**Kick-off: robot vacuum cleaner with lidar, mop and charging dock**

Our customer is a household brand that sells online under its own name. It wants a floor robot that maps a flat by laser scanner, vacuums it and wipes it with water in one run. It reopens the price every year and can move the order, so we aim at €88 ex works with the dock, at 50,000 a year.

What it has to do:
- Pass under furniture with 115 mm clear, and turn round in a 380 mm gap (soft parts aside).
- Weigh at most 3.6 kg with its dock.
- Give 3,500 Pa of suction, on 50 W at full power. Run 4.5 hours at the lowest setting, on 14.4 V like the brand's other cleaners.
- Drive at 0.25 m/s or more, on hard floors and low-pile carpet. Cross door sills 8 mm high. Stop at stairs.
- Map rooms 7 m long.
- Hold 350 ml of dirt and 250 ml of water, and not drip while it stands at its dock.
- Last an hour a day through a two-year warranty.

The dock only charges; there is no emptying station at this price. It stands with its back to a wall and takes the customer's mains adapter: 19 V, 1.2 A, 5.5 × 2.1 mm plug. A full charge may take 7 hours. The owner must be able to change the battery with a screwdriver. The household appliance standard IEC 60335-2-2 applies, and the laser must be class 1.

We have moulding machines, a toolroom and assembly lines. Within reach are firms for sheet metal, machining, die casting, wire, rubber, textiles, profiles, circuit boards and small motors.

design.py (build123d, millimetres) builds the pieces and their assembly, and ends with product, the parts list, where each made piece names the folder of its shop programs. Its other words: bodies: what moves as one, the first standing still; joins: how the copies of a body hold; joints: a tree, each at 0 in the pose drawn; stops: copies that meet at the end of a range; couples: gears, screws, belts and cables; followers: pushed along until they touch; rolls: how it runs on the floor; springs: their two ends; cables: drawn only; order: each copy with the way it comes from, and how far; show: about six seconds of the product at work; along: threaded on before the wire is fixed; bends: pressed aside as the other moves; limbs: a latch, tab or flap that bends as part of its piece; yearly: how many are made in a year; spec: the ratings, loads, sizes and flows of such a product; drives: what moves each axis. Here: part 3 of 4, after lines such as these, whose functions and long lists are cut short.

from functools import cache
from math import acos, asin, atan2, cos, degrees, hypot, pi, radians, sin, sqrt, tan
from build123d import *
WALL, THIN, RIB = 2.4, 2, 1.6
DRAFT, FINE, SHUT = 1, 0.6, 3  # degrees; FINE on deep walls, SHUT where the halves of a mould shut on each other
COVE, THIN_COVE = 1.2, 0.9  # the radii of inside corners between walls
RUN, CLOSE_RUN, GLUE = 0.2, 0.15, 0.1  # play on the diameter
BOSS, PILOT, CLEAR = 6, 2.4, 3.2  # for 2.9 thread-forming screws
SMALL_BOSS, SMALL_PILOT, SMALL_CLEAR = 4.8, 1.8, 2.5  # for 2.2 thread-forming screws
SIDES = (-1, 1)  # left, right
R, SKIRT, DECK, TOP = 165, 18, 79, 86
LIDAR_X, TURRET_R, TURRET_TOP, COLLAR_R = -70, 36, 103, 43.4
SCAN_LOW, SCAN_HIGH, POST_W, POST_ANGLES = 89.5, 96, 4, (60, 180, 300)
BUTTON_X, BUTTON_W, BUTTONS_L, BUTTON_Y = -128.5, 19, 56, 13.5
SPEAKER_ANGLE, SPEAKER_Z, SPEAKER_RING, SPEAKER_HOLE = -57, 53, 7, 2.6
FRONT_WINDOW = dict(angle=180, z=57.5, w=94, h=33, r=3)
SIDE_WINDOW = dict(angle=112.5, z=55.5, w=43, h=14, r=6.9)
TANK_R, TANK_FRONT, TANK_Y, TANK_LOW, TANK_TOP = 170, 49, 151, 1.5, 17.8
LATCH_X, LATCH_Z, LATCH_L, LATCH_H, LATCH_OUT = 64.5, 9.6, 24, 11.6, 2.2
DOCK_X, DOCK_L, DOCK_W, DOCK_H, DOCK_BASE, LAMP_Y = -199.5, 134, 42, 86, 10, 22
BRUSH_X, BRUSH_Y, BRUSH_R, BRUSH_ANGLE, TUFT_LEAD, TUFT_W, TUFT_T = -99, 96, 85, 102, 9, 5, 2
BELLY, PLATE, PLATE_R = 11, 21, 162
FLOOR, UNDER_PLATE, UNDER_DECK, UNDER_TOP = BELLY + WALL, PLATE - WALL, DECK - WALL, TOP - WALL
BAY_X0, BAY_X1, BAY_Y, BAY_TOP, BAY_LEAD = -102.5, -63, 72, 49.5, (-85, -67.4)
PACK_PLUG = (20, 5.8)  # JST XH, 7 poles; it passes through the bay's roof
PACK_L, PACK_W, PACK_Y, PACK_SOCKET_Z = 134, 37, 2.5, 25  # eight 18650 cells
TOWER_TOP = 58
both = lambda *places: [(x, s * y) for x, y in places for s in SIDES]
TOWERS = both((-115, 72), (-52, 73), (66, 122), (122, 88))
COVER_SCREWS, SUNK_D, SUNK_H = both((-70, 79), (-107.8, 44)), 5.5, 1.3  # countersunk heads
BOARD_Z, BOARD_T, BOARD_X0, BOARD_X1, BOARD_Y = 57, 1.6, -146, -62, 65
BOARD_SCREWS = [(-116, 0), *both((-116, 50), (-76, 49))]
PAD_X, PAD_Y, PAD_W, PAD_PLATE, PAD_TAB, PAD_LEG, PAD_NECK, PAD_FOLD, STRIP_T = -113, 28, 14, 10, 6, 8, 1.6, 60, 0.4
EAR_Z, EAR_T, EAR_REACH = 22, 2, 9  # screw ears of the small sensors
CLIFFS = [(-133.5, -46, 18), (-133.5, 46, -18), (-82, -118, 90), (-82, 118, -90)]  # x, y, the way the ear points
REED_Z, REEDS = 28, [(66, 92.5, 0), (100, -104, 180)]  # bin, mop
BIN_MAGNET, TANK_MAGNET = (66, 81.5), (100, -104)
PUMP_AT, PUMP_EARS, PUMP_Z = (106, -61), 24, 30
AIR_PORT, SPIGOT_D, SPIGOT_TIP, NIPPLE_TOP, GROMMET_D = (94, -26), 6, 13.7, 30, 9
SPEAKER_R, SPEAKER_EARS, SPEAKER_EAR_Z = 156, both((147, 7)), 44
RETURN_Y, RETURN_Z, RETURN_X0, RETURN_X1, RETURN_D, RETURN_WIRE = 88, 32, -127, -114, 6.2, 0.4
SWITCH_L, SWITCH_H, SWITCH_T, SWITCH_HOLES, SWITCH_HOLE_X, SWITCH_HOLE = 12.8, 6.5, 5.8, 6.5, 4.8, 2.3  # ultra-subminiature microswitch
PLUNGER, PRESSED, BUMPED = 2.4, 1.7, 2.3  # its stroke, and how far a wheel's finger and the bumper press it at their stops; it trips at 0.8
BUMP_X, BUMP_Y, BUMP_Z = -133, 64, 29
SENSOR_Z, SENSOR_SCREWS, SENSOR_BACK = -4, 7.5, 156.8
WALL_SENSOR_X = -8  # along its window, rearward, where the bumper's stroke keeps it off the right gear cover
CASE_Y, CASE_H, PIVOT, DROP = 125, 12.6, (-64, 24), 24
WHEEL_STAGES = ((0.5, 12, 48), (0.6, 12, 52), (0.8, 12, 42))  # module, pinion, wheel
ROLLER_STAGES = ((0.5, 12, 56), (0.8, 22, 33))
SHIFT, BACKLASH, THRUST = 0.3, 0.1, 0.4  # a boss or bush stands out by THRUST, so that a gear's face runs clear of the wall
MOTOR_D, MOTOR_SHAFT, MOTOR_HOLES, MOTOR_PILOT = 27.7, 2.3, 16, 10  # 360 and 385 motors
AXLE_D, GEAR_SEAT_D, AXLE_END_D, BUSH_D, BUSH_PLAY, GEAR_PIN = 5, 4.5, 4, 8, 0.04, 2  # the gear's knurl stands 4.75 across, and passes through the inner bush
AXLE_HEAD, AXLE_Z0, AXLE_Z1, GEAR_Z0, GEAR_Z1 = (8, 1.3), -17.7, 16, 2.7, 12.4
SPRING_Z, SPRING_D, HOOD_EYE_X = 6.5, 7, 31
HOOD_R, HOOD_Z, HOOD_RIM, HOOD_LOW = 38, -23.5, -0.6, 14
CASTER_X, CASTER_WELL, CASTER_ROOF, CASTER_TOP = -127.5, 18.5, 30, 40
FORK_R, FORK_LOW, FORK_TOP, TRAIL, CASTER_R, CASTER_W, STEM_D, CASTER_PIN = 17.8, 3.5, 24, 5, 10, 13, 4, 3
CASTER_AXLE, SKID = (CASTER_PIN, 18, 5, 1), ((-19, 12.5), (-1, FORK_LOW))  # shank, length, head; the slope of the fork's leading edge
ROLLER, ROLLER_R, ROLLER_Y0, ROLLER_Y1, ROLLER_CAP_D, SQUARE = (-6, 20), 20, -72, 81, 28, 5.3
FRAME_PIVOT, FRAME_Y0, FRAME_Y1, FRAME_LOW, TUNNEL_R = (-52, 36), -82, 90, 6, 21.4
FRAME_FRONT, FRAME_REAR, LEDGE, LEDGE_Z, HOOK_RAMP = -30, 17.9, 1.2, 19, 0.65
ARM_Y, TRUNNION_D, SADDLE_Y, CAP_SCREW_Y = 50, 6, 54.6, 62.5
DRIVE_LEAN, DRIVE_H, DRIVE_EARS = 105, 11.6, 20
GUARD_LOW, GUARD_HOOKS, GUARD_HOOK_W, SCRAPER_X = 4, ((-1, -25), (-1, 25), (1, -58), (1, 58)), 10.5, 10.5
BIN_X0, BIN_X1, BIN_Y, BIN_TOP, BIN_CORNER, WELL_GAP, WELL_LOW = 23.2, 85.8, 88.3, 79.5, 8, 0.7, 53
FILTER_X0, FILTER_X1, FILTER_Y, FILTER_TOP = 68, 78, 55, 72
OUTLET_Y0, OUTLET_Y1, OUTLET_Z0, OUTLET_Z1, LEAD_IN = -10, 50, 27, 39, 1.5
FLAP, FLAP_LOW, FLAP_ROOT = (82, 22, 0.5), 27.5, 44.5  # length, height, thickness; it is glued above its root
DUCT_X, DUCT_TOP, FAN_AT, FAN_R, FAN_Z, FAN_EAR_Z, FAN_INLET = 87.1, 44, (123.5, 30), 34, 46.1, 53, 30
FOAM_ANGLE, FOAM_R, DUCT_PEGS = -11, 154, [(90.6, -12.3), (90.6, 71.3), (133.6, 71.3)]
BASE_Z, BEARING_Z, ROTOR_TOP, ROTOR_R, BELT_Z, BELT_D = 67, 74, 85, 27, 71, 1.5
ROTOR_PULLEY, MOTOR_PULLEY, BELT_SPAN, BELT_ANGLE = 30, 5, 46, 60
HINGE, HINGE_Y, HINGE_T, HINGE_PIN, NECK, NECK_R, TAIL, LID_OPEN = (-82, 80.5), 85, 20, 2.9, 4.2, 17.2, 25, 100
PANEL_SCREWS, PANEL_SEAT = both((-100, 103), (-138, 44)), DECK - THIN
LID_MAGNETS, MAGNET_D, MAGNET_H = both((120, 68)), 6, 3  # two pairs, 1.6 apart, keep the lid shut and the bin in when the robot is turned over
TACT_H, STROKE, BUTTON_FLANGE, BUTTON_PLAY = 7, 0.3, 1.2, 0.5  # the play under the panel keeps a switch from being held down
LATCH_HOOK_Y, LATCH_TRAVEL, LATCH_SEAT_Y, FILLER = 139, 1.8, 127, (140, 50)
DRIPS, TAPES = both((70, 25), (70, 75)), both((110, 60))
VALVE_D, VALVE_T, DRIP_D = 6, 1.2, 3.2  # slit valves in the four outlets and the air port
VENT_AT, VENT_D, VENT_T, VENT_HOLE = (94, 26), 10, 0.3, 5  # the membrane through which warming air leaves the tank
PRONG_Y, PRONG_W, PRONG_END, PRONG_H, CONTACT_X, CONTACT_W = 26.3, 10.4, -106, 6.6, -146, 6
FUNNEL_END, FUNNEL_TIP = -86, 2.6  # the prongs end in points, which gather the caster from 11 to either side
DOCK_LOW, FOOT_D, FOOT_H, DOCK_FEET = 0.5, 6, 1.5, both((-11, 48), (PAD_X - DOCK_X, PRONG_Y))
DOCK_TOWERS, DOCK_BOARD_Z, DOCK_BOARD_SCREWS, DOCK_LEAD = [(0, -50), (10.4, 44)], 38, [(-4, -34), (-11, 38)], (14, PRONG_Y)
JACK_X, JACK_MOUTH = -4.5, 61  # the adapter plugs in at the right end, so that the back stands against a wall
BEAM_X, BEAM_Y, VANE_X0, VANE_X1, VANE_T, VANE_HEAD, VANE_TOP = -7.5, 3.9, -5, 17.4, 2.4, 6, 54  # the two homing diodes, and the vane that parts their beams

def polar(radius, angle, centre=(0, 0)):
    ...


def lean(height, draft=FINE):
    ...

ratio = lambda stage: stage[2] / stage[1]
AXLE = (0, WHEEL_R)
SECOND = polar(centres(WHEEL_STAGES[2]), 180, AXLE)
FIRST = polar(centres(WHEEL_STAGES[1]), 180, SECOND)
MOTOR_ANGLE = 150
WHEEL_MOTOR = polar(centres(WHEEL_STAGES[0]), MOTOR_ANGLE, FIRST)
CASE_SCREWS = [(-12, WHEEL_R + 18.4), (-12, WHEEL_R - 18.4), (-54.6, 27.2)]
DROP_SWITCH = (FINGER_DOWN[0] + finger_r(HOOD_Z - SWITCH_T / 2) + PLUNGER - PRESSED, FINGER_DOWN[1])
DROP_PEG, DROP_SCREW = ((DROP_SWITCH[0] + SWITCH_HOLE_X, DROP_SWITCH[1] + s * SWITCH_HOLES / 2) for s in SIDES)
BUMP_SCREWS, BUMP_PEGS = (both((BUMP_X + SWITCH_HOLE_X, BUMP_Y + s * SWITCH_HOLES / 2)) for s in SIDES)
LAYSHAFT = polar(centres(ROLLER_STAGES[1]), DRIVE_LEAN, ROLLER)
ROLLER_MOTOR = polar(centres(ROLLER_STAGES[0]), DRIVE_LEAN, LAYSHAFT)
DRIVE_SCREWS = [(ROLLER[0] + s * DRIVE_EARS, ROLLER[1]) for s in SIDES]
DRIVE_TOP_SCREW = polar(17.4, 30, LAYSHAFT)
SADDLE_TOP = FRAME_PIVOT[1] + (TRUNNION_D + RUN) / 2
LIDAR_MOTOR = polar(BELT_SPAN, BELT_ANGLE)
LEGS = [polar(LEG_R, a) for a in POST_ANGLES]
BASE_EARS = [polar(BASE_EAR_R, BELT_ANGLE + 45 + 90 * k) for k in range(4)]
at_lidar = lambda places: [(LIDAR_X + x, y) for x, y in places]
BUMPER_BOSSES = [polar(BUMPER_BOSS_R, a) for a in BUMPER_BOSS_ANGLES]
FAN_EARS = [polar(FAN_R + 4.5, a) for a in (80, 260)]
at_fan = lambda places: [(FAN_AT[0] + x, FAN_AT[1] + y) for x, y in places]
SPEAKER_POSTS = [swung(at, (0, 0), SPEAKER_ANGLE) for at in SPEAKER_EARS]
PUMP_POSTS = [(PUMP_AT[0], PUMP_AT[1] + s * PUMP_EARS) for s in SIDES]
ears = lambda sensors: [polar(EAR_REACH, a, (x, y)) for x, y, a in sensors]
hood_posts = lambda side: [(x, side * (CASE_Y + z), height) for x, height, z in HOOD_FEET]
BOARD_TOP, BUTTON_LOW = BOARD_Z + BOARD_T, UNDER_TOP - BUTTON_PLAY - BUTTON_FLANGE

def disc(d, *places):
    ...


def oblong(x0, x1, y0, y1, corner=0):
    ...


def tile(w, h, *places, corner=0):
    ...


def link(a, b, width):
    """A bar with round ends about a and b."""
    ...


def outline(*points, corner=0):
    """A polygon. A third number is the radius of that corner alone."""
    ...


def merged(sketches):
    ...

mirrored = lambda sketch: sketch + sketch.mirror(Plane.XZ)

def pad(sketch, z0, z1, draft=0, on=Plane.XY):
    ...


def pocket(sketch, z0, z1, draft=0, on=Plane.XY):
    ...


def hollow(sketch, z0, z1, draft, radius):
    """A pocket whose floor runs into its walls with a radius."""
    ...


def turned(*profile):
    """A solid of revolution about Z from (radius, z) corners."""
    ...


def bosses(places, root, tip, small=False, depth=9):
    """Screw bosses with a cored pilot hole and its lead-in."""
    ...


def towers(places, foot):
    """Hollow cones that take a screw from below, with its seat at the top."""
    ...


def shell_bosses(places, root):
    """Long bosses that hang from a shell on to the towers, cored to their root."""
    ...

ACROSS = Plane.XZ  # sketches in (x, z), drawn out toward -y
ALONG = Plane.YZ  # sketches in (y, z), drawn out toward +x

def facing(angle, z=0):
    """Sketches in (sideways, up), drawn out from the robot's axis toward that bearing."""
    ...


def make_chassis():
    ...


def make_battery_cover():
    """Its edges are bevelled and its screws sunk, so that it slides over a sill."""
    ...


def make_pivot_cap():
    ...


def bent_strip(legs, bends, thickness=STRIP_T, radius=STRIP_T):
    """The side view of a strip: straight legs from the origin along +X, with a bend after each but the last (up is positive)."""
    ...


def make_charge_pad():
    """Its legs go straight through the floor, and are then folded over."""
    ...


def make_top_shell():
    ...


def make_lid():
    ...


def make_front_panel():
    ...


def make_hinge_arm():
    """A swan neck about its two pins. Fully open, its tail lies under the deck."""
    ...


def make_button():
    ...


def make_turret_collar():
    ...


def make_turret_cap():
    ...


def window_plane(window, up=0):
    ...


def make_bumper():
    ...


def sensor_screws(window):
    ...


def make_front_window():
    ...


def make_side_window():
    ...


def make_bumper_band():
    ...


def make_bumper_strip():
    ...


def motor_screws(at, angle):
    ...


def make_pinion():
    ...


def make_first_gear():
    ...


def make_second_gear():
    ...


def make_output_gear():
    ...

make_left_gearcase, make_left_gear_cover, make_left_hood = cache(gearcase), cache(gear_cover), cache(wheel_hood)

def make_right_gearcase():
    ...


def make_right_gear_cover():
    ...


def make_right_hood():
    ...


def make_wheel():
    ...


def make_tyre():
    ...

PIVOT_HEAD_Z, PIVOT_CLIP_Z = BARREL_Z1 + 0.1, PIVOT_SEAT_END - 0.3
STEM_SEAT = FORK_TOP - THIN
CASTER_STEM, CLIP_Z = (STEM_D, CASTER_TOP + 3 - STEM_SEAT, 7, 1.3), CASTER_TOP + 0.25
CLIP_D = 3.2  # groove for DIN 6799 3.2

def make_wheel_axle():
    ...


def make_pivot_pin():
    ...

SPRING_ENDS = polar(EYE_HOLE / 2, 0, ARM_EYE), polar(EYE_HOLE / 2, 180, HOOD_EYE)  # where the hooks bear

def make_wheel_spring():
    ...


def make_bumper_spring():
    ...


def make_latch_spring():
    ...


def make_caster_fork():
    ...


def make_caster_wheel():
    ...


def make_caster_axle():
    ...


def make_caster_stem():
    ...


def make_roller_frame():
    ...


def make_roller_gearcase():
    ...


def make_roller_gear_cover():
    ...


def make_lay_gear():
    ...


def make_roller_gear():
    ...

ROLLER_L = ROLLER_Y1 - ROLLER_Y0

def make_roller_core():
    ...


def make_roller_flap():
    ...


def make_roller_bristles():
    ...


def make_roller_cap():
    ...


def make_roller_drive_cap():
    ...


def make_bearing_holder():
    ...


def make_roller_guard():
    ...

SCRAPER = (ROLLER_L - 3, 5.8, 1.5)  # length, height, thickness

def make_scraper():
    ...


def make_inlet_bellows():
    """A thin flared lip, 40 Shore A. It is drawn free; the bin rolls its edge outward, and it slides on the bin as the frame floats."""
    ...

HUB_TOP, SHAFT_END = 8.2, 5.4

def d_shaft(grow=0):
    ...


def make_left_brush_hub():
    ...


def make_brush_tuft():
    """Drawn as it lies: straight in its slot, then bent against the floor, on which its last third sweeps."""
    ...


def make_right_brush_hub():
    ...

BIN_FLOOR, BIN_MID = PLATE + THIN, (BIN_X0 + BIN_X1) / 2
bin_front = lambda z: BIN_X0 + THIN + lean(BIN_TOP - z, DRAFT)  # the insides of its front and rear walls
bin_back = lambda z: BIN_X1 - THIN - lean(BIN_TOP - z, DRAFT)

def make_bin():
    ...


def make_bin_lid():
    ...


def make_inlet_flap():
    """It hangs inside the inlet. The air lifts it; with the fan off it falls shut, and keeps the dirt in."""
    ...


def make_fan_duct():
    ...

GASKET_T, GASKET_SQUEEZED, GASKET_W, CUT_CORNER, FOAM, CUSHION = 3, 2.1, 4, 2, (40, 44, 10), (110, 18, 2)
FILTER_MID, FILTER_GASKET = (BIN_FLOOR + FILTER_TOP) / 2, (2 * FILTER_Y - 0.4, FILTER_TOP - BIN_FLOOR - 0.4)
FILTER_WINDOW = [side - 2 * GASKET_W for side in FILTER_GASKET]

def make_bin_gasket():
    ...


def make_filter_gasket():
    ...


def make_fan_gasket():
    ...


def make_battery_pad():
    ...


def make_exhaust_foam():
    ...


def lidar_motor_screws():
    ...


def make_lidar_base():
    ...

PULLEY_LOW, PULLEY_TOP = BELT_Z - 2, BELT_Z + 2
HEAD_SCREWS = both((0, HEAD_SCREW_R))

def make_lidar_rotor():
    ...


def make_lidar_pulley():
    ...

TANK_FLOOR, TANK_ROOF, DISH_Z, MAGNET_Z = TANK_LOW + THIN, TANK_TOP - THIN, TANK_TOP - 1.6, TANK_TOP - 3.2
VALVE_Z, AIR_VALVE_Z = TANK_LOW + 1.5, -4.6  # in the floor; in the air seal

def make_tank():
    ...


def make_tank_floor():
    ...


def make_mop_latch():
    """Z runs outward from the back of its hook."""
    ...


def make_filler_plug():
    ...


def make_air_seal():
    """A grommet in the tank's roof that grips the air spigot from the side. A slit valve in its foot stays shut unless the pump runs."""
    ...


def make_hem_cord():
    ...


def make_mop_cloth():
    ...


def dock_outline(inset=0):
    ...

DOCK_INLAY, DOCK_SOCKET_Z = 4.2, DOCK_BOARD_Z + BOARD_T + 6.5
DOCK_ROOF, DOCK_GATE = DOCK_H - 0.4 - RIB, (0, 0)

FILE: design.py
def make_dock_base():
    with BuildPart() as p:
        inner, outer, end, tip = PRONG_Y - PRONG_W / 2, PRONG_Y + PRONG_W / 2, PRONG_END - DOCK_X, FUNNEL_END - DOCK_X
        prong = outline((10, inner), (end, inner), (tip, outer - FUNNEL_TIP), (tip, outer), (10, outer), corner=1)
        inside = outline((10, inner + RIB), (end - 0.3, inner + RIB), (tip - 8, outer - RIB - 2.6), (tip - 8, outer - RIB), (10, outer - RIB))
        pad(dock_outline(), DOCK_LOW, DOCK_BASE, FINE)
        pad(dock_outline(WALL + 0.2), DOCK_BASE, DOCK_BASE + THIN)
        pocket(dock_outline(WALL + 1.8), DOCK_BASE, DOCK_BASE + THIN)
        # Prongs that carry the contacts under the robot
        pad(mirrored(prong), DOCK_LOW, PRONG_H, DRAFT)
        hollow(dock_outline(WALL), DOCK_LOW, DOCK_BASE - WALL, FINE, COVE)
        hollow(mirrored(inside), DOCK_LOW, PRONG_H - 1.8, DRAFT, THIN_COVE)
        # Wells that carry the rubber feet
        pad(tile(FOOT_D + 3, FOOT_D + 3, *DOCK_FEET[:2], corner=2), DOCK_BASE - WALL, FOOT_H, DRAFT)
        pad(tile(FOOT_D + 3, FOOT_D + 3, *DOCK_FEET[2:]), PRONG_H - 1.8, FOOT_H, DRAFT)
        pocket(tile(FOOT_D, FOOT_D, *DOCK_FEET, corner=1), DOCK_BASE, FOOT_H + RIB, DRAFT)
        screws = both((CONTACT_X - DOCK_X, PRONG_Y))
        pad(disc(SMALL_BOSS - 0.2, *screws), PRONG_H - 1.8, DOCK_LOW, DRAFT)
        pocket(disc(SMALL_PILOT, *screws), PRONG_H, DOCK_LOW, FINE)
        pocket(tile(2.4, CONTACT_W + 0.3, *both((CONTACT_X - DOCK_X - CONTACT_HOLE - 1.1, PRONG_Y))), PRONG_H - 1.8, PRONG_H)
        towers(DOCK_TOWERS, DOCK_BASE - WALL)
        bosses(DOCK_BOARD_SCREWS, DOCK_BASE, DOCK_BOARD_Z, True, 12)
        # The vane rises through a slot in the board. Its head shades each diode from the far side, so that the beams share only a narrow middle lane
        pad(oblong(VANE_X0, VANE_X1, -VANE_T / 2, VANE_T / 2) + oblong(VANE_X1 - VANE_T, VANE_X1, -VANE_HEAD / 2 - lean(VANE_TOP - DOCK_BASE), VANE_HEAD / 2 + lean(VANE_TOP - DOCK_BASE)), DOCK_BASE, VANE_TOP, FINE)
        pocket(disc(3.4, *both(DOCK_LEAD)), DOCK_BASE - WALL, DOCK_BASE)
    return p.part


def make_dock_sleeve():
    with BuildPart() as p:
        pad(dock_outline(0.1), DOCK_BASE, DOCK_H, FINE)
        fillet(p.edges().group_by(Axis.Z)[-1], 1.2)
        hollow(dock_outline(WALL), DOCK_BASE, DOCK_ROOF - THIN, FINE, COVE)
        pocket(dock_outline(DOCK_INLAY), DOCK_H, DOCK_ROOF)
        # Bosses, and holes for the light pipe, the top's gate and the adapter's plug
        shell_bosses(DOCK_TOWERS, DOCK_ROOF - THIN)
        pocket(disc(3 + GLUE, (0, LAMP_Y)) + disc(6, DOCK_GATE), DOCK_ROOF - THIN, DOCK_ROOF)
        pocket(disc(10, (JACK_X, DOCK_SOCKET_Z)), -DOCK_L / 2, 2 - JACK_MOUTH, on=ACROSS)
    return p.part


def make_dock_top():
    with BuildPart() as p:
        pad(dock_outline(DOCK_INLAY + 0.15), DOCK_ROOF, DOCK_ROOF + RIB)
        pocket(disc(3.4, (0, LAMP_Y)), DOCK_ROOF, DOCK_ROOF + RIB)
    return p.part


CONTACT_LEGS, CONTACT_BENDS, CONTACT_R, CONTACT_HOLE = (3, 11, 26, 4), (90, 8, -38), 1.2, 5  # solder tag, foot, arm, tip; the hole from the foot's end
CONTACT_FREE = 5.5  # drawn as the robot presses it: free, its arm stands so many degrees steeper, and its crest 2.5 higher


def make_dock_contact():
    with BuildPart() as p:
        tag, foot, *rest = CONTACT_LEGS
        blade = bent_strip((foot, *rest), CONTACT_BENDS[1:], radius=CONTACT_R)
        solder_tag = bent_strip((1, tag), (-CONTACT_BENDS[0],), radius=CONTACT_R).mirror(Plane.YZ)
        pad(blade + Pos(1, 0) * solder_tag, -CONTACT_W / 2, CONTACT_W / 2, on=ACROSS)
        pocket(disc(SMALL_CLEAR, (CONTACT_HOLE, 0)), 0, STRIP_T)
    return p.part


# ================================================================ Boards
MAIN_BOARD = [(BOARD_X1, -BOARD_Y), (BOARD_X1, BOARD_Y), (BOARD_X0 + 14, BOARD_Y), (BOARD_X0, 32), (BOARD_X0, -32), (BOARD_X0 + 14, -BOARD_Y)]
VANE_SLOT = [(11, -VANE_T / 2 - 0.3), (VANE_X0 - 0.5, -VANE_T / 2 - 0.3), (VANE_X0 - 0.5, VANE_T / 2 + 0.3), (11, VANE_T / 2 + 0.3)]
DOCK_BOARD = [(-16, -40), (11, -40), *VANE_SLOT, (11, 34), (3, 39), (3, JACK_MOUTH), (-10, JACK_MOUTH), (-16, 51)]


def make_main_board():
    with BuildPart() as p:
        pad(outline(*MAIN_BOARD) - disc(2.7, *BOARD_SCREWS), 0, BOARD_T)
    return p.part


def make_dock_board():
    with BuildPart() as p:
        pad(outline(*DOCK_BOARD) - disc(2.7, *DOCK_BOARD_SCREWS), 0, BOARD_T)
    return p.part


# ================================================================ Bought parts
def solid_of(*profile):
    with BuildPart() as p:
        add(turned(*profile))
    return p.part


def tube(outer, inner, z0, z1):
    return solid_of((inner / 2, z0), (outer / 2, z0), (outer / 2, z1), (inner / 2, z1))


def block(x0, x1, y0, y1, z0, z1, corner=0):
    with BuildPart() as p:
        pad(oblong(x0, x1, y0, y1, corner), z0, z1)
    return p.part


def pan_screw(d, length, head_d, head_h, point):
    with BuildPart() as p:
        add(turned((0, -length), (d * (0.1 if point else 0.38), -length), (d / 2, d * (0.8 if point else 0.12) - length), (d / 2, 0), (head_d / 2, 0), (head_d / 2, head_h * 0.55), (head_d / 3.1, head_h), (0, head_h)))
        pocket(tile(head_d / 2, d / 5) + tile(d / 5, head_d / 2), head_h, head_h * 0.45)
    return p.part


def sunk_screw(d, length):
    with BuildPart() as p:
        add(turned((0, -length), (d * 0.1, -length), (d / 2, d * 0.8 - length), (d / 2, -SUNK_H), (SUNK_D / 2, 0), (0, 0)))
        pocket(tile(SUNK_D / 2, d / 5) + tile(d / 5, SUNK_D / 2), 0, -1)
    return p.part


def make_slit_valve():
    """A silicone disc with a thin middle. Its slit is drawn as the pump's pressure opens it; without pressure it is shut."""
    with BuildPart() as p:
        pad(disc(VALVE_D), 0, VALVE_T)
        pocket(disc(DRIP_D), VALVE_T, 0.4)
        pocket(tile(DRIP_D - 0.4, 1, corner=0.45), 0, VALVE_T)
    return p.part


def dowel(d, length):
    return solid_of((0, 0), (d * 0.4, 0), (d / 2, d / 10), (d / 2, length - d / 10), (d * 0.4, length), (0, length))


def make_clip():
    with BuildPart() as p:
        pad(disc(7) - disc(CLIP_D) - outline((0, -1.3), (4, -2), (4, 2), (0, 1.3)), 0, 0.6)
    return p.part


def can_motor(d, length, pilot, shaft, screw, encoder=0):
    """The front face lies on z = 0, with its two tapped holes on the Y axis."""
    with BuildPart() as p:
        pad(disc(d), -length, 0)
        fillet(p.edges().filter_by(GeomType.CIRCLE), 0.8)
        pad(disc(pilot), 0, 1.8)
        if encoder:
            pad(disc(d - 3), -length - 1.6, -length)
            pad(disc(15), -length - encoder, -length - 1.6)
        pocket(disc(shaft + 0.06), 1.8, -length + 2)
        pocket(disc(d - 6), -5, -length + 3)
        pocket(disc(screw, *both((0, MOTOR_HOLES / 2))), 0, -3.5)
    return p.part


def armature(d, length, shaft, reach):
    return solid_of((0, 2.2 - length), (shaft / 2, 2.2 - length), (shaft / 2, 3.2 - length), (d / 2 - 3.4, 3.2 - length), (d / 2 - 3.4, -5.2), (shaft / 2, -5.2), (shaft / 2, reach), (0, reach))


def make_brush_motor():
    """A 25 mm spur gear motor that stands on its front face."""
    with BuildPart() as p:
        add(turned((0, -2.4), (3.5, -2.4), (3.5, 0), (12.5, 0), (12.5, 19), (12.2, 19), (12.2, 38), (3, 38), (3, 39.5), (0, 39.5)))
        pocket(disc(4.06), -2.4, 10)
        pocket(disc(3, *both((0, 8.5))), 0, 5)
    return p.part


def make_brush_shaft():
    with BuildPart() as p:
        pad(disc(4), BELLY - FLOOR - 0.3, 9.8)
        pad(d_shaft(), SHAFT_END - FLOOR, BELLY - FLOOR - 0.3)
        pocket(disc(2), SHAFT_END - FLOOR, SHAFT_END - FLOOR + 6)
    return p.part


def make_fan_housing():
    with BuildPart() as p:
        scroll = lambda inset: disc(2 * (FAN_R - inset)) + oblong(14 + inset, FAN_R - inset, -32 - inset, 0)
        pad(scroll(0), 0, 18)
        pad(disc(34), 18, 27)
        pad(merged(link((0, 0), at, 7) for at in FAN_EARS) - disc(2 * FAN_R - 1), FAN_EAR_Z - FAN_Z, FAN_EAR_Z - FAN_Z + EAR_T)
        pocket(scroll(1.6), 1.6, 16.4)
        pocket(disc(FAN_INLET - 2), 0, 1.6)
        pocket(disc(3.06), 16, 25)
        pocket(disc(CLEAR, *FAN_EARS), 0, 18)
    return p.part


def make_fan_impeller():
    with BuildPart() as p:
        pad(disc(54), 13.6, 15.2)
        pad(merged(link(polar(11, k * 40), polar(26, k * 40 + 42), 1.2) for k in range(9)), 4.2, 13.6)
        pad(disc(54) - disc(FAN_INLET - 2), 3, 4.2)
        pad(disc(3), 15.2, 24.8)
    return p.part


def make_microswitch():
    """It lies flat on z = 0; its plunger looks to -X from the face at x = 0."""
    with BuildPart() as p:
        pad(oblong(0, SWITCH_H, -SWITCH_L / 2, SWITCH_L / 2), 0, SWITCH_T)
        pad(tile(3, 0.9, (SWITCH_H + 1.5, -5), (SWITCH_H + 1.5, 0), (SWITCH_H + 1.5, 5)), SWITCH_T / 2 - 0.2, SWITCH_T / 2 + 0.2)
        pocket(disc(SWITCH_HOLE, *both((SWITCH_HOLE_X, SWITCH_HOLES / 2))), 0, SWITCH_T)
        pocket(oblong(0, 2 + PLUNGER, -1.05, 1.05), SWITCH_T / 2 - 1.5, SWITCH_T / 2 + 1.5)
    return p.part


def make_plunger():
    return block(-PLUNGER, 2, -1, 1, SWITCH_T / 2 - 1.45, SWITCH_T / 2 + 1.45)


def make_tact_switch():
    with BuildPart() as p:
        pad(tile(6, 6), 0, 3.6)
        pocket(disc(3.56), 3.6, 1.6 - STROKE)
    return p.part

def with_ear(z):
    pad(link((2, 0), (EAR_REACH, 0), 5.6) - disc(SMALL_CLEAR, (EAR_REACH, 0)), z, z + EAR_T)


def make_cliff_sensor():
    with BuildPart() as p:
        pad(tile(5, 13, corner=1), BELLY + 0.3, FLOOR + 0.2)
        pad(tile(7, 15, corner=1), FLOOR + 0.2, EAR_Z + EAR_T)
        with_ear(EAR_Z)
        pocket(disc(3.4, *both((0, 3.2))), BELLY, BELLY + 1.5)
    return p.part


def make_reed_switch():
    with BuildPart() as p:
        pad(tile(10, 6, corner=1), PLATE + 0.3, REED_Z + EAR_T)
        with_ear(REED_Z)
    return p.part


def infrared_module(width):
    """A small board whose diodes look outward, between and beside its two screws."""
    with BuildPart() as p:
        pad(tile(width, 10, corner=1) - disc(SMALL_CLEAR, *((s * SENSOR_SCREWS, 0) for s in SIDES)), SENSOR_BACK - BOARD_T, SENSOR_BACK)
        pad(disc(3.8, *((x, 0) for x in ((-2.3, 2.3) if width < 30 else (-16, 0, 16)))), SENSOR_BACK, SENSOR_BACK + 3.2)
    return p.part


def make_speaker():
    with BuildPart() as p:
        pad(oblong(SPEAKER_R - 5, SPEAKER_R + 4, -15, 15, 1), SPEAKER_Z - 13, SPEAKER_Z + 13)
        pad(merged(link(at, (SPEAKER_R, at[1]), 5.6) for at in SPEAKER_EARS) - disc(SMALL_CLEAR, *SPEAKER_EARS), SPEAKER_EAR_Z, SPEAKER_EAR_Z + EAR_T)
        pocket(disc(22, (0, SPEAKER_Z)), SPEAKER_R + 4, SPEAKER_R + 2.5, 45, ALONG)
    return p.part


def make_pump():
    with BuildPart() as p:
        pad(tile(12, 38, corner=2), PLATE + 0.5, PLATE + 21)
        pad(link(*both((0, PUMP_EARS)), 5.6) - disc(SMALL_CLEAR, *both((0, PUMP_EARS))), PUMP_Z, PUMP_Z + EAR_T)
        pad(disc(3.6, (0, 13)) - disc(2, (0, 13)), PLATE + 21, PLATE + 27)
    return p.part


def make_filter():
    """Behind the pleats its frame goes on as a rim, which carries the gasket and leaves room for the clean air."""
    with BuildPart() as p:
        front = lambda z: (FILTER_X0 - lean(z - BIN_FLOOR), z)
        back = lambda z: (bin_back(z) - GASKET_SQUEEZED, z)
        pad(outline(front(BIN_FLOOR), back(BIN_FLOOR), back(FILTER_TOP), front(FILTER_TOP)), 0.2 - FILTER_Y, FILTER_Y - 0.2, on=ACROSS)
        pocket(tile(*FILTER_WINDOW, (0, FILTER_MID)), FILTER_X1, BIN_X1, on=ALONG)
        pleats = [outline((x - way, y - 2.1), (x - way, y + 2.1), (x + way * 8.8, y)) for k in range(-9, 10) for x, y, way in ((FILTER_X0, 5 * k - 1.25, 1), (FILTER_X1, 5 * k + 1.25, -1))]
        pocket(merged(pleats), FILTER_MID - FILTER_WINDOW[1] / 2, FILTER_MID + FILTER_WINDOW[1] / 2)
    return p.part


def make_battery():
    """Its socket is low on the left end, where the plug is in reach as soon as the pack drops out."""
    with BuildPart() as p:
        end = PACK_Y - PACK_L / 2
        pad(tile(PACK_W, PACK_W, ((BAY_X0 + BAY_X1) / 2, BELLY + PACK_W / 2), corner=9.2), -end, -end - PACK_L, on=ACROSS)
        pad(tile(*PACK_PLUG, (BAY_LEAD[0], end - PACK_PLUG[1] / 2)), PACK_SOCKET_Z - 9.8, PACK_SOCKET_Z)
    return p.part


def make_scanner_head():
    with BuildPart() as p:
        eye = (SCAN_LOW + SCAN_HIGH) / 2
        pad(disc(2 * ROTOR_R - 1) - disc(SMALL_CLEAR, *HEAD_SCREWS), ROTOR_TOP, ROTOR_TOP + BOARD_T)
        pad(disc(2 * ROTOR_R - 1) & tile(60, 35), ROTOR_TOP + BOARD_T, TURRET_TOP - 4)
        pocket(disc(9, (7, eye)) + disc(5, (-10, eye)), -ROTOR_R, -ROTOR_R + 7, on=ALONG)
    return p.part


def make_belt():
    with BuildPart() as p:
        spread = degrees(acos((ROTOR_PULLEY - MOTOR_PULLEY) / BELT_SPAN))
        big, small = ([polar(r, a, at) for a in angles] for r, at, angles in ((ROTOR_PULLEY, (0, 0), (spread, 180, -spread)), (MOTOR_PULLEY, (BELT_SPAN, 0), (-spread, 0, spread))))
        with BuildLine() as path:
            Line(small[2], big[0])
            ThreePointArc(big)
            Line(big[2], small[0])
            ThreePointArc(small)
        with BuildSketch(Plane(path.line @ 0, z_dir=path.line % 0)):
            Circle(BELT_D / 2)
        sweep()
    return p.part


# ================================================================ Where things stand
OVER = Rot(180, 0, 0)  # a screw that goes in from below
DRIVE = Plane((0, FRAME_Y0, 0), x_dir=(1, 0, 0), z_dir=(0, -1, 0)).location
ON_ROLLER = Plane((ROLLER[0], ROLLER_Y0, ROLLER[1]), x_dir=(1, 0, 0), z_dir=(0, 1, 0)).location
ON_LIDAR, ON_DOCK = Pos(LIDAR_X, 0, 0), Pos(DOCK_X, 0, 0)
IDLE_Y = ROLLER_Y1 + 4


def on_module(side, at=(0, 0), z=0, angle=0):
    """A place in the left (-1) or right (1) wheel module."""
    return Plane((0, side * CASE_Y, 0), x_dir=(1, 0, 0), z_dir=(0, side, 0)).location * Pos(at[0], -side * at[1], z) * Rot(0, 0, -side * angle)


def in_module(side, at, z=0):
    return [at[0], side * (CASE_Y + z), at[1]]


def sideways(x, y, z):
    """Z looks away from the robot's middle, Y up."""
    way = 1 if y > 0 else -1
    return Plane((x, y, z), x_dir=(-way, 0, 0), z_dir=(0, way, 0)).location


def along(start, way):
    return Plane(tuple(start), z_dir=tuple(way)).location


def in_mesh(turn, count, other_count, bearing):
    """How far a gear is turned to mesh with one that is turned by turn, seen from which it lies on that bearing."""
    return bearing + 180 + (180 + (bearing - turn) * count) / other_count


on_window = lambda window, up=0: window_plane(window, up).location
on_brush = lambda side: Pos(BRUSH_X, side * BRUSH_Y, 0) * Rot(0, 0, side * BRUSH_ANGLE)
SECOND_TURN = in_mesh(0, *WHEEL_STAGES[2][:0:-1], 180)
FIRST_TURN = in_mesh(SECOND_TURN, *WHEEL_STAGES[1][:0:-1], 180)
PINION_TURN = in_mesh(FIRST_TURN, *WHEEL_STAGES[0][:0:-1], MOTOR_ANGLE)
LAY_TURN = in_mesh(0, *ROLLER_STAGES[1][:0:-1], DRIVE_LEAN)
ROLLER_PINION_TURN = in_mesh(LAY_TURN, *ROLLER_STAGES[0][:0:-1], DRIVE_LEAN)

# Sockets on the main board: x, y and the way their row of pins runs
EDGE_Y = BOARD_Y - 5
XH, PH, ZH, GH = 2.5, 2, 1.5, 1.25  # pitches of the JST series
SOCKETS = {"left cliff": (-127, -EDGE_Y, 0, ZH), "left brush": (-118.5, -EDGE_Y, 0, PH), "battery": (-104, -EDGE_Y, 0, XH), "left wheel": (-86.5, -EDGE_Y, 0, PH),
           "left drop": (-67, -EDGE_Y, 0, ZH), "roller": (-75, -EDGE_Y, 0, XH), "right cliff": (-127, EDGE_Y, 0, ZH), "right brush": (-118.5, EDGE_Y, 0, PH),
           "lidar": (-109.5, EDGE_Y, 0, ZH), "right wheel": (-97, EDGE_Y, 0, PH), "right drop": (-85.5, EDGE_Y, 0, ZH), "fan": (-73, EDGE_Y, 0, XH),
           "pump": (-66.5, -49, 90, PH), "speaker": (-85.2, -52.5, 0, GH), "mop": (-92, -52.5, 0, ZH), "bin": (-66.5, 50.5, 90, ZH),
           "lidar motor": (-85, 52.5, 0, PH), "left bumper": (-131, -51, 90, ZH), "right bumper": (-131, 51, 90, ZH),
           "front left cliff": (-138, -38, 90, ZH), "front right cliff": (-138, 38, 90, ZH), "charge": (-141, -24, 90, PH), "receiver": (-142, 22, 270, ZH), "wall": (-142, 8, 270, ZH)}
EMPTY_POLES = {"charge": 2, "pump": 1, "lidar motor": 1}  # between the two cores: only leads with the same pin-out share a plug
NOSE_SOCKETS = ("receiver", "wall")  # side entry: they open forward under the nose's skirt, and are plugged in while the bumper is held 80 off

if __name__ == "__main__":
    screw, small_screw = pan_screw(2.9, 9.5, 5.5, 2.4, True), pan_screw(2.2, 6.5, 4.2, 1.8, True)
    long_small_screw, switch_screw = pan_screw(2.2, 9.5, 4.2, 1.8, True), pan_screw(2.2, 13, 4.2, 1.8, True)
    m2, m2_5, m3 = pan_screw(2, 5, 4, 1.6, False), pan_screw(2.5, 5, 5, 2.1, False), pan_screw(3, 6, 5.6, 2.4, False)
    wheel_motor, wheel_armature = can_motor(MOTOR_D, 32.6, MOTOR_PILOT, MOTOR_SHAFT, 2.5, 6), armature(MOTOR_D, 32.6, MOTOR_SHAFT, 8)
    pinion, first_gear, second_gear, output_gear = make_pinion(), make_first_gear(), make_second_gear(), make_output_gear()
    wheel, tyre, wheel_axle, pivot_pin, wheel_spring = make_wheel(), make_tyre(), make_wheel_axle(), make_pivot_pin(), make_wheel_spring()
    inner_bush, outer_bush, gear_pin = tube(BUSH_D, AXLE_D + BUSH_PLAY, 0, 12), tube(BUSH_D, AXLE_END_D + BUSH_PLAY, 0, 4), dowel(GEAR_PIN, 16)
    microswitch, plunger, tact_switch, tact_stem = make_microswitch(), make_plunger(), make_tact_switch(), solid_of((0, 1.6), (1.75, 1.6), (1.75, TACT_H), (0, TACT_H))
    brush_motor, brush_shaft = make_brush_motor(), make_brush_shaft()
    tuft, bristles, roller_flap = make_brush_tuft(), make_roller_bristles(), make_roller_flap()
    clip, slit_valve, cover_screw = make_clip(), make_slit_valve(), sunk_screw(2.9, 9.5)
    button, hinge_arm, pivot_cap = make_button(), make_hinge_arm(), make_pivot_cap()
    pad_contact, dock_contact, cliff_sensor, reed_switch = make_charge_pad(), make_dock_contact(), make_cliff_sensor(), make_reed_switch()
    mop_latch, latch_spring, bumper_spring = make_mop_latch(), make_latch_spring(), make_bumper_spring()
    magnet, hook_tape = solid_of((0, 0), (MAGNET_D / 2, 0), (MAGNET_D / 2, MAGNET_H), (0, MAGNET_H)), block(-10, 10, -30, 30, 0, 0.6)
    foot = solid_of((0, 0), (FOOT_D / 2, 0), (FOOT_D / 2, FOOT_H), (0, FOOT_H))
    home = Location()

    assembly = Compound(children=[
        home * make_chassis(),  # Chassis-1
        home * make_top_shell(),  # Top shell-1
        *[Pos(*at, TOWER_TOP - WALL) * OVER * screw for at in TOWERS],  # Shell screw
        home * make_front_panel(),  # Front panel-1
        *[Pos(*at, PANEL_SEAT) * OVER * small_screw for at in PANEL_SCREWS],  # Panel screw
        home * make_lid(),  # Lid-1
        *[Pos(*at, UNDER_TOP - MAGNET_H) * magnet for at in LID_MAGNETS],  # Lid magnet
        *[Pos(*at, DECK - MAGNET_H) * magnet for at in LID_MAGNETS],  # Deck magnet
        *[Pos(HINGE[0], s * HINGE_Y, HINGE[1]) * Rot(90, 0, 0) * hinge_arm for s in SIDES],  # Hinge arm
        *[Pos(BUTTON_X, 0, 0) * Rot(0, 0, 90 - 90 * s) * button for s in SIDES],  # Button
        *[Pos(BUTTON_X, s * BUTTON_Y, BOARD_TOP) * tact_switch for s in SIDES],  # Button switch
        *[Pos(BUTTON_X, s * BUTTON_Y, BOARD_TOP) * tact_stem for s in SIDES],  # Button switch stem
        ON_LIDAR * make_turret_collar(),  # Turret collar-1
        ON_LIDAR * make_turret_cap(),  # Turret cap-1
        *[Pos(*at, UNDER_DECK) * OVER * screw for at in at_lidar(LEGS)],  # Turret screw

        ON_LIDAR * make_lidar_base(),  # Lidar base-1
        *[Pos(*at, BASE_Z - WALL) * OVER * screw for at in at_lidar(BASE_EARS)],  # Lidar screw
        ON_LIDAR * Pos(0, 0, BEARING_Z) * tube(23.8, 20, 0, 7),  # Lidar bearing inner ring-1
        ON_LIDAR * Pos(0, 0, BEARING_Z) * tube(32, 24.2, 0, 7),  # Lidar bearing outer ring-1
        ON_LIDAR * tube(16, 4, BEARING_Z - 1, BEARING_Z + 7),  # Lidar sender coil-1
        ON_LIDAR * tube(16, 4, BEARING_Z + 7.5, ROTOR_TOP - THIN),  # Lidar receiver coil-1
        ON_LIDAR * make_lidar_rotor(),  # Lidar rotor-1
        ON_LIDAR * make_scanner_head(),  # Scanner head-1
        *[Pos(*at, ROTOR_TOP + BOARD_T) * small_screw for at in at_lidar(HEAD_SCREWS)],  # Head screw
        ON_LIDAR * Pos(*LIDAR_MOTOR, BASE_Z - WALL) * Rot(0, 0, BELT_ANGLE) * can_motor(24.4, 12.3, 6, 2, 2),  # Lidar motor-1
        ON_LIDAR * Pos(*LIDAR_MOTOR, BASE_Z - WALL) * armature(24.4, 12.3, 2, PULLEY_TOP - BASE_Z + WALL),  # Lidar armature-1
        *[Pos(*at, BASE_Z) * m2 for at in at_lidar(lidar_motor_screws())],  # Lidar motor screw
        ON_LIDAR * Pos(*LIDAR_MOTOR) * make_lidar_pulley(),  # Lidar pulley-1
        ON_LIDAR * Pos(0, 0, BELT_Z) * Rot(0, 0, BELT_ANGLE) * make_belt(),  # Lidar belt-1

        home * make_bumper(),  # Bumper-1
        home * make_bumper_band(),  # Bumper band-1
        home * make_bumper_strip(),  # Bumper strip-1
        *[Pos(*at, SKIRT - THIN) * OVER * small_screw for at in BUMPER_BOSSES],  # Strip screw
        on_window(FRONT_WINDOW) * make_front_window(),  # Front window-1
        on_window(SIDE_WINDOW) * make_side_window(),  # Side window-1
        on_window(FRONT_WINDOW, SENSOR_Z) * infrared_module(40),  # Infrared receiver-1
        on_window(SIDE_WINDOW) * Pos(WALL_SENSOR_X, 0) * infrared_module(21),  # Wall sensor-1
        *[on_window(w) * Pos(*at, SENSOR_BACK - BOARD_T) * OVER * small_screw for w in (FRONT_WINDOW, SIDE_WINDOW) for at in sensor_screws(w)],  # Window screw
        *[along((RETURN_X0, s * RETURN_Y, RETURN_Z), (1, 0, 0)) * bumper_spring for s in SIDES],  # Bumper spring
        *[Pos(BUMP_X, s * BUMP_Y, BUMP_Z) * microswitch for s in SIDES],  # Bumper switch
        *[Pos(BUMP_X, s * BUMP_Y, BUMP_Z) * plunger for s in SIDES],  # Bumper plunger

        on_module(-1) * make_left_hood(),  # Left hood-1
        on_module(1) * make_right_hood(),  # Right hood-1
        *[Pos(x, y, z + 3) * screw for s in SIDES for x, y, z in hood_posts(s)],  # Hood screw
        on_module(-1) * make_left_gearcase(),  # Left gearcase-1
        on_module(1) * make_right_gearcase(),  # Right gearcase-1
        on_module(-1) * make_left_gear_cover(),  # Left gear cover-1
        on_module(1) * make_right_gear_cover(),  # Right gear cover-1
        *[on_module(s, at, CASE_H + THIN) * long_small_screw for s in SIDES for at in CASE_SCREWS],  # Gearcase screw
        *[on_module(s, WHEEL_MOTOR, 0, MOTOR_ANGLE) * wheel_motor for s in SIDES],  # Wheel motor
        *[on_module(s, WHEEL_MOTOR) * wheel_armature for s in SIDES],  # Wheel armature
        *[on_module(s, at, THIN) * m2_5 for s in SIDES for at in motor_screws(WHEEL_MOTOR, MOTOR_ANGLE)],  # Motor screw
        *[on_module(s, WHEEL_MOTOR, 0, PINION_TURN) * pinion for s in SIDES],  # Pinion
        *[on_module(s, FIRST, 0, FIRST_TURN) * first_gear for s in SIDES],  # First gear
        *[on_module(s, SECOND, 0, SECOND_TURN) * second_gear for s in SIDES],  # Second gear
        *[on_module(s, AXLE) * output_gear for s in SIDES],  # Output gear
        *[on_module(s, at, z) * gear_pin for s in SIDES for at, z in ((FIRST, 1), (SECOND, -1.6))],  # Gear pin
        *[on_module(s, AXLE, THRUST - 10) * inner_bush for s in SIDES],  # Inner bush
        *[on_module(s, AXLE, CASE_H) * outer_bush for s in SIDES],  # Outer bush
        *[on_module(s, AXLE, AXLE_Z0) * wheel_axle for s in SIDES],  # Wheel axle
        *[on_module(s, AXLE) * wheel for s in SIDES],  # Wheel
        *[on_module(s, AXLE) * tyre for s in SIDES],  # Tyre
        *[on_module(s, PIVOT, PIVOT_HEAD_Z) * OVER * pivot_pin for s in SIDES],  # Pivot pin
        *[on_module(s, PIVOT, PIVOT_CLIP_Z - 0.6, 90) * clip for s in SIDES],  # Pivot clip
        *[along(in_module(s, SPRING_ENDS[0], SPRING_Z), (1, 0, 0)) * wheel_spring for s in SIDES],  # Wheel spring
        *[on_module(s, DROP_SWITCH, HOOD_Z - SWITCH_T) * microswitch for s in SIDES],  # Drop switch
        *[on_module(s, DROP_SWITCH, HOOD_Z - SWITCH_T) * plunger for s in SIDES],  # Drop plunger
        *[on_module(s, DROP_SCREW, HOOD_Z - SWITCH_T) * OVER * switch_screw for s in SIDES],  # Switch screw
        *[Pos(*at, BUMP_Z + SWITCH_T) * switch_screw for at in BUMP_SCREWS],  # Switch screw

        Pos(CASTER_X, 0, 0) * make_caster_fork(),  # Caster fork-1
        Pos(CASTER_X + TRAIL, 0, CASTER_R) * Rot(90, 0, 0) * make_caster_wheel(),  # Caster wheel-1
        Pos(CASTER_X + TRAIL, CASTER_AXLE[1] / 2, CASTER_R) * Rot(90, 0, 0) * make_caster_axle(),  # Caster axle-1
        Pos(CASTER_X, 0, STEM_SEAT) * make_caster_stem(),  # Caster stem-1
        Pos(CASTER_X, 0, CLIP_Z) * Rot(0, 0, 90) * clip,  # Caster clip-1

        home * make_roller_frame(),  # Roller frame-1
        *[Pos(FRAME_PIVOT[0], s * CAP_SCREW_Y, SADDLE_TOP) * Rot(0, 0, 90 - 90 * s) * pivot_cap for s in SIDES],  # Pivot cap
        *[Pos(FRAME_PIVOT[0], s * CAP_SCREW_Y, SADDLE_TOP + WALL) * screw for s in SIDES],  # Cap screw
        DRIVE * make_roller_gearcase(),  # Roller gearcase-1
        DRIVE * make_roller_gear_cover(),  # Roller gear cover-1
        *[DRIVE * Pos(*at, DRIVE_H + THIN) * long_small_screw for at in (DRIVE_TOP_SCREW, *DRIVE_SCREWS)],  # Drive screw
        DRIVE * Pos(*ROLLER_MOTOR) * Rot(0, 0, DRIVE_LEAN) * can_motor(MOTOR_D, 38, MOTOR_PILOT, MOTOR_SHAFT, 2.5),  # Roller motor-1
        DRIVE * Pos(*ROLLER_MOTOR) * armature(MOTOR_D, 38, MOTOR_SHAFT, 8),  # Roller armature-1
        *[DRIVE * Pos(*at, THIN) * m2_5 for at in motor_screws(ROLLER_MOTOR, DRIVE_LEAN)],  # Motor screw
        DRIVE * Pos(*ROLLER_MOTOR) * Rot(0, 0, ROLLER_PINION_TURN) * pinion,  # Pinion-3
        DRIVE * Pos(*LAYSHAFT, 1) * gear_pin,  # Gear pin-5
        DRIVE * Pos(*LAYSHAFT) * Rot(0, 0, LAY_TURN) * make_lay_gear(),  # Lay gear-1
        DRIVE * Pos(*ROLLER) * make_roller_gear(),  # Roller gear-1
        DRIVE * Pos(*ROLLER, DRIVE_H) * outer_bush,  # Outer bush-3
        DRIVE * Pos(*ROLLER, -5) * tube(12.9, 10, 0, 5),  # Drive bearing inner ring-1
        DRIVE * Pos(*ROLLER, -5) * tube(19, 13.3, 0, 5),  # Drive bearing outer ring-1
        ON_ROLLER * Pos(0, 0, THIN) * make_roller_core(),  # Roller core-1
        *[ON_ROLLER * Pos(0, 0, THIN + 0.3) * Rot(0, 0, 120 * k) * roller_flap for k in range(3)],  # Roller flap
        *[ON_ROLLER * Pos(0, 0, THIN + 0.3) * Rot(0, 0, 120 * k + 60) * bristles for k in range(3)],  # Roller bristles
        ON_ROLLER * Pos(0, 0, THIN) * OVER * make_roller_drive_cap(),  # Roller drive cap-1
        ON_ROLLER * Pos(0, 0, ROLLER_L) * make_roller_cap(),  # Roller cap-1
        sideways(ROLLER[0], IDLE_Y, ROLLER[1]) * tube(5.6, 4, 0, 4),  # Idle bearing inner ring-1
        sideways(ROLLER[0], IDLE_Y, ROLLER[1]) * tube(9, 6, 0, 4),  # Idle bearing outer ring-1
        sideways(ROLLER[0], IDLE_Y, ROLLER[1]) * make_bearing_holder(),  # Bearing holder-1
        home * make_roller_guard(),  # Roller guard-1
        Pos(SCRAPER_X - SCRAPER[2], (ROLLER_Y0 + ROLLER_Y1) / 2, SCRAPER[1] / 2) * ALONG.location * make_scraper(),  # Scraper-1
        Pos(FRAME_REAR - 0.5, 0, 0) * ALONG.location * make_inlet_bellows(),  # Inlet bellows-1

        *[Pos(BRUSH_X, s * BRUSH_Y, FLOOR) * brush_motor for s in SIDES],  # Brush motor
        *[Pos(BRUSH_X, s * BRUSH_Y + k * 8.5, BELLY) * OVER * m3 for s in SIDES for k in SIDES],  # Brush motor screw
        *[on_brush(s) * Pos(0, 0, FLOOR) * brush_shaft for s in SIDES],  # Brush shaft
        on_brush(-1) * make_left_brush_hub(),  # Left brush hub-1
        on_brush(1) * make_right_brush_hub(),  # Right brush hub-1
        *[on_brush(s) * Pos(0, 0, 4) * OVER * m2 for s in SIDES],  # Hub screw
        *[on_brush(s) * Rot(0, 0, 120 * k) * Pos(0, s * TUFT_LEAD, 0) * tuft for s in SIDES for k in range(3)],  # Brush tuft

        home * make_bin(),  # Bin-1
        home * make_bin_lid(),  # Bin lid-1
        Pos(bin_front(FLAP_LOW + FLAP[1] / 2), 0, FLAP_LOW + FLAP[1] / 2) * Rot(0, -DRAFT, 0) * ALONG.location * make_inlet_flap(),  # Inlet flap-1
        home * make_filter(),  # Filter-1
        Pos(bin_back(FILTER_MID) - GASKET_SQUEEZED, 0, FILTER_MID) * Rot(0, DRAFT, 0) * ALONG.location * make_filter_gasket(),  # Filter gasket-1
        Pos(*BIN_MAGNET, BIN_FLOOR) * magnet,  # Magnet-1
        home * make_fan_duct(),  # Fan duct-1
        Pos(DUCT_X - GASKET_T, (OUTLET_Y0 + OUTLET_Y1) / 2, (OUTLET_Z0 + OUTLET_Z1) / 2) * ALONG.location * make_bin_gasket(),  # Bin gasket-1
        Pos(*FAN_AT, DUCT_TOP) * make_fan_gasket(),  # Fan gasket-1
        Pos(*FAN_AT, FAN_Z) * make_fan_housing(),  # Fan housing-1
        Pos(*FAN_AT, FAN_Z) * make_fan_impeller(),  # Fan impeller-1
        *[Pos(*at, FAN_EAR_Z + EAR_T) * screw for at in at_fan(FAN_EARS)],  # Fan screw
        facing(FOAM_ANGLE, PLATE + FOAM[1] / 2).offset(FOAM_R - FOAM[2] / 2).location * make_exhaust_foam(),  # Exhaust foam-1

        Pos(0, 0, BOARD_Z) * make_main_board(),  # Main board-1
        *[Pos(*at, BOARD_TOP) * small_screw for at in BOARD_SCREWS],  # Board screw
        home * make_battery(),  # Battery-1
        Pos((BAY_X0 + BAY_X1) / 2, PACK_Y, BELLY + PACK_W) * Rot(0, 0, 90) * make_battery_pad(),  # Battery pad-1
        home * make_battery_cover(),  # Battery cover-1
        *[Pos(*at, BELLY - THIN) * OVER * cover_screw for at in COVER_SCREWS],  # Cover screw
        *[Pos(PAD_X, s * PAD_Y, BELLY - STRIP_T) * pad_contact for s in SIDES],  # Charge pad
        *[Pos(x, y) * Rot(0, 0, a) * cliff_sensor for x, y, a in CLIFFS],  # Cliff sensor
        *[Pos(x, y) * Rot(0, 0, a) * reed_switch for x, y, a in REEDS],  # Reed switch
        Rot(0, 0, SPEAKER_ANGLE) * make_speaker(),  # Speaker-1
        Pos(*PUMP_AT) * make_pump(),  # Air pump-1
        *[Pos(*at, z + EAR_T) * small_screw for places, z in ((ears(CLIFFS), EAR_Z), (ears(REEDS), REED_Z), (SPEAKER_POSTS, SPEAKER_EAR_Z), (PUMP_POSTS, PUMP_Z)) for at in places],  # Ear screw

        home * make_tank(),  # Tank-1
        home * make_tank_floor(),  # Tank floor-1
        Pos(*FILLER, DISH_Z) * make_filler_plug(),  # Filler plug-1
        Pos(*AIR_PORT, DISH_Z) * make_air_seal(),  # Air seal-1
        Pos(*TANK_MAGNET, MAGNET_Z) * magnet,  # Magnet-2
        *[Pos(*at, VALVE_Z) * slit_valve for at in DRIPS],  # Outlet valve
        Pos(*AIR_PORT, DISH_Z + AIR_VALVE_Z) * slit_valve,  # Air valve-1
        Pos(*VENT_AT, TANK_ROOF + RIB) * solid_of((0, 0), (VENT_D / 2, 0), (VENT_D / 2, VENT_T), (0, VENT_T)),  # Vent membrane-1
        *[sideways(LATCH_X, s * LATCH_HOOK_Y, LATCH_Z) * mop_latch for s in SIDES],  # Mop latch
        *[sideways(LATCH_X, s * LATCH_SEAT_Y, LATCH_Z) * latch_spring for s in SIDES],  # Latch spring
        *[Pos(*at, TANK_LOW) * hook_tape for at in TAPES],  # Hook tape
        home * make_mop_cloth(),  # Mop cloth-1
        ACROSS.location * make_hem_cord(),  # Hem cord-1

        ON_DOCK * make_dock_base(),  # Dock base-1
        *[ON_DOCK * Pos(*at) * foot for at in DOCK_FEET],  # Dock foot
        ON_DOCK * make_dock_sleeve(),  # Dock sleeve-1
        ON_DOCK * make_dock_top(),  # Dock top-1
        *[ON_DOCK * Pos(*at, TOWER_TOP - WALL) * OVER * screw for at in DOCK_TOWERS],  # Dock screw
        ON_DOCK * Pos(0, 0, DOCK_BOARD_Z) * make_dock_board(),  # Dock board-1
        *[ON_DOCK * Pos(*at, DOCK_BOARD_Z + BOARD_T) * small_screw for at in DOCK_BOARD_SCREWS],  # Dock board screw
        ON_DOCK * Pos(0, LAMP_Y, 0) * solid_of((0, DOCK_BOARD_Z + 4), (1.5, DOCK_BOARD_Z + 4), (1.5, DOCK_ROOF + 0.4), (0, DOCK_ROOF + 0.4)),  # Light pipe-1
        *[Pos(CONTACT_X - CONTACT_HOLE, s * PRONG_Y, PRONG_H) * dock_contact for s in SIDES],  # Dock contact
        *[Pos(CONTACT_X, s * PRONG_Y, PRONG_H + STRIP_T) * small_screw for s in SIDES],  # Contact screw
    ])


# ================================================================ The product
SHELL, INNER, DARK = "#343435 plastic", "#262627 plastic", "#19191b plastic"
X, Y, Z, DOWN, FRONT = [1, 0, 0], [0, 1, 0], [0, 0, 1], [0, 0, -1], [-1, 0, 0]

DOCK_WIRE = ((7, DOCK_BOARD_Z + BOARD_T), (10, DOCK_BOARD_Z + 7), (DOCK_LEAD[0], DOCK_BOARD_Z + 3), (DOCK_LEAD[0], 22), (DOCK_LEAD[0], 8), (20, 2.5), (35, 2), (CONTACT_X - CONTACT_HOLE - CONTACT_R - STRIP_T - DOCK_X, 3))
TRIP = 240
HANDS = ((-1, "left", 1), (1, "right", 2))  # side, its name, the number of its copies
copies = lambda name, *numbers: [f"{name}-{n}" for n in numbers or (1,)]
run = lambda name, first, count: copies(name, *range(first, first + count))
made = lambda name, material, finish, **more: {name: {"folder": name.lower().replace(" ", "_"), "material": material, "finish": finish, **more}}
bought = lambda what, *names, **more: {name: {"bought": what, **more} for name in names}
tapped = lambda d, pitch, places, z0, z1: [{"male": False, "d": d, "pitch": pitch, "from": [*at, z0], "to": [*at, z1]} for at in places]
step = lambda names, way=None, travel=40, **more: {"put": names, **({"from": way, "travel": travel} if way else {}), **more}
group = lambda name, *steps: {"group": name, "steps": list(steps)}
hinge = lambda name, on, at, axis, **more: {"name": name, "type": "hinge", "on": on, "moves": name, "at": list(at), "axis": axis, **more}
slide = lambda name, on, at, axis, end, **more: {"name": name, "type": "slide", "on": on, "moves": name, "at": list(at), "axis": axis, "range": [0, end], **more}
geared = lambda follows, drive, stage, *between: {"follows": follows, "drive": drive, "ratio": -ratio(stage), "between": list(between)}
MOTOR_THREADS = both((0, MOTOR_HOLES / 2))
WHEEL_MOTOR_NAME, ROLLER_MOTOR_NAME = "brushed DC motor RS-360 14.4 V 5000 rpm 3.5 mNm with knurled shaft, Hall encoder and suppression capacitors", "brushed DC motor RS-385 14.4 V 9100 rpm 9 mNm with knurled shaft and suppression capacitors"
BRUSH_MOTOR_NAME, LIDAR_MOTOR_NAME = "spur gear motor 25 mm 14.4 V 45:1 160 rpm 0.04 Nm with suppression capacitors", "brushed DC motor RF-300 5 V 1800 rpm 0.8 mNm with suppression capacitors"
FAN_NAME, SWITCH_NAME, TACT_NAME = "brushless DC motor with blower fan and scroll, 14.4 V 30 W 3500 Pa 25000 rpm, with driver and Hall speed output", "long-stroke microswitch 12.8 x 6.5 x 5.8, stroke 2.4, 30 V 0.1 A, with return spring", "tactile switch 6 x 6 x 7 with return spring"


def wheel_module_steps(side, hand, n):
    out, inward, case = [0, side, 0], [0, -side, 0], hand.capitalize()
    return group(f"{hand} wheel module",
                 step(copies(f"{case} gearcase")), step(copies("Inner bush", n), inward), step(run("Gear pin", 2 * n - 1, 2), out),
                 step([f"Wheel motor-{n}", f"Wheel armature-{n}"], inward), step(run("Motor screw", 2 * n - 1, 2), out), step(copies("Pinion", n), out),
                 step(copies("First gear", n), out), step(copies("Output gear", n), out), step(copies("Second gear", n), out),
                 group(f"{hand} cover", step(copies(f"{case} gear cover")), step(copies("Outer bush", n), inward)), step([f"@{hand} cover"], out), step(run("Gearcase screw", 3 * n - 2, 3), out),
                 # The tyre is not put on: it is moulded over its wheel
                 group(f"{hand} wheel", step(copies("Wheel", n)), step(copies("Tyre", n), out), step(copies("Wheel axle", n), inward)), step([f"@{hand} wheel"], inward, 60),
                 step(copies(f"{case} hood"), inward, 70), step(copies("Pivot pin", n), out, 50), step(copies("Pivot clip", n), DOWN, 8), step(copies("Wheel spring", n), out), step([f"Drop switch-{n}", f"Drop plunger-{n}"], inward), step(copies("Switch screw", n), inward))


POWER, SIGNAL, SENSOR = ("red", "black"), ("white", "black"), ("red", "black", "yellow")  # the cores of a lead
PLUG_H = 8


def wire(colour, d, way, start="frame", end="frame"):
    """From a part on one body to a part on another."""
    return {"d": d, "finish": f"{colour} plastic", "through": [[end if n else start, [round(v, 1) for v in at]] for n, at in enumerate(way)]}


def lead(socket, colours, *way, d=1.1, apart=(0, 2, 0), body="frame"):
    """From a part's terminals, side by side along their way, and into their socket on the main board. The colours are in the order of its pins."""
    x, y, angle, pitch = SOCKETS[socket]
    way = [*way, (x, y)]
    across = [degrees(atan2(b[1] - a[1], b[0] - a[0])) + 90 for a, b in zip(way, way[2:])]
    if cos(radians(across[-1] - angle)) <= 0:
        angle, colours = angle + 180, colours[::-1]

    def core(place):
        terminal, pin = [v + place * shift for v, shift in zip(way[0], apart)], polar(place * pitch * (1 + EMPTY_POLES.get(socket, 0)), angle, (x, y))
        plug = [(x - PLUG_H, pin[1], BOARD_TOP + 2), (*pin, BOARD_TOP + 2)] if socket in NOSE_SOCKETS else [(*pin, BOARD_TOP + PLUG_H), (*pin, BOARD_TOP + 0.5)]
        return [terminal, *((*polar(place * d, side, at), at[2]) for at, side in zip(way[1:], across)), *plug]
    return [wire(colour, d, core(k - (len(colours) - 1) / 2), body) for k, colour in enumerate(colours)]
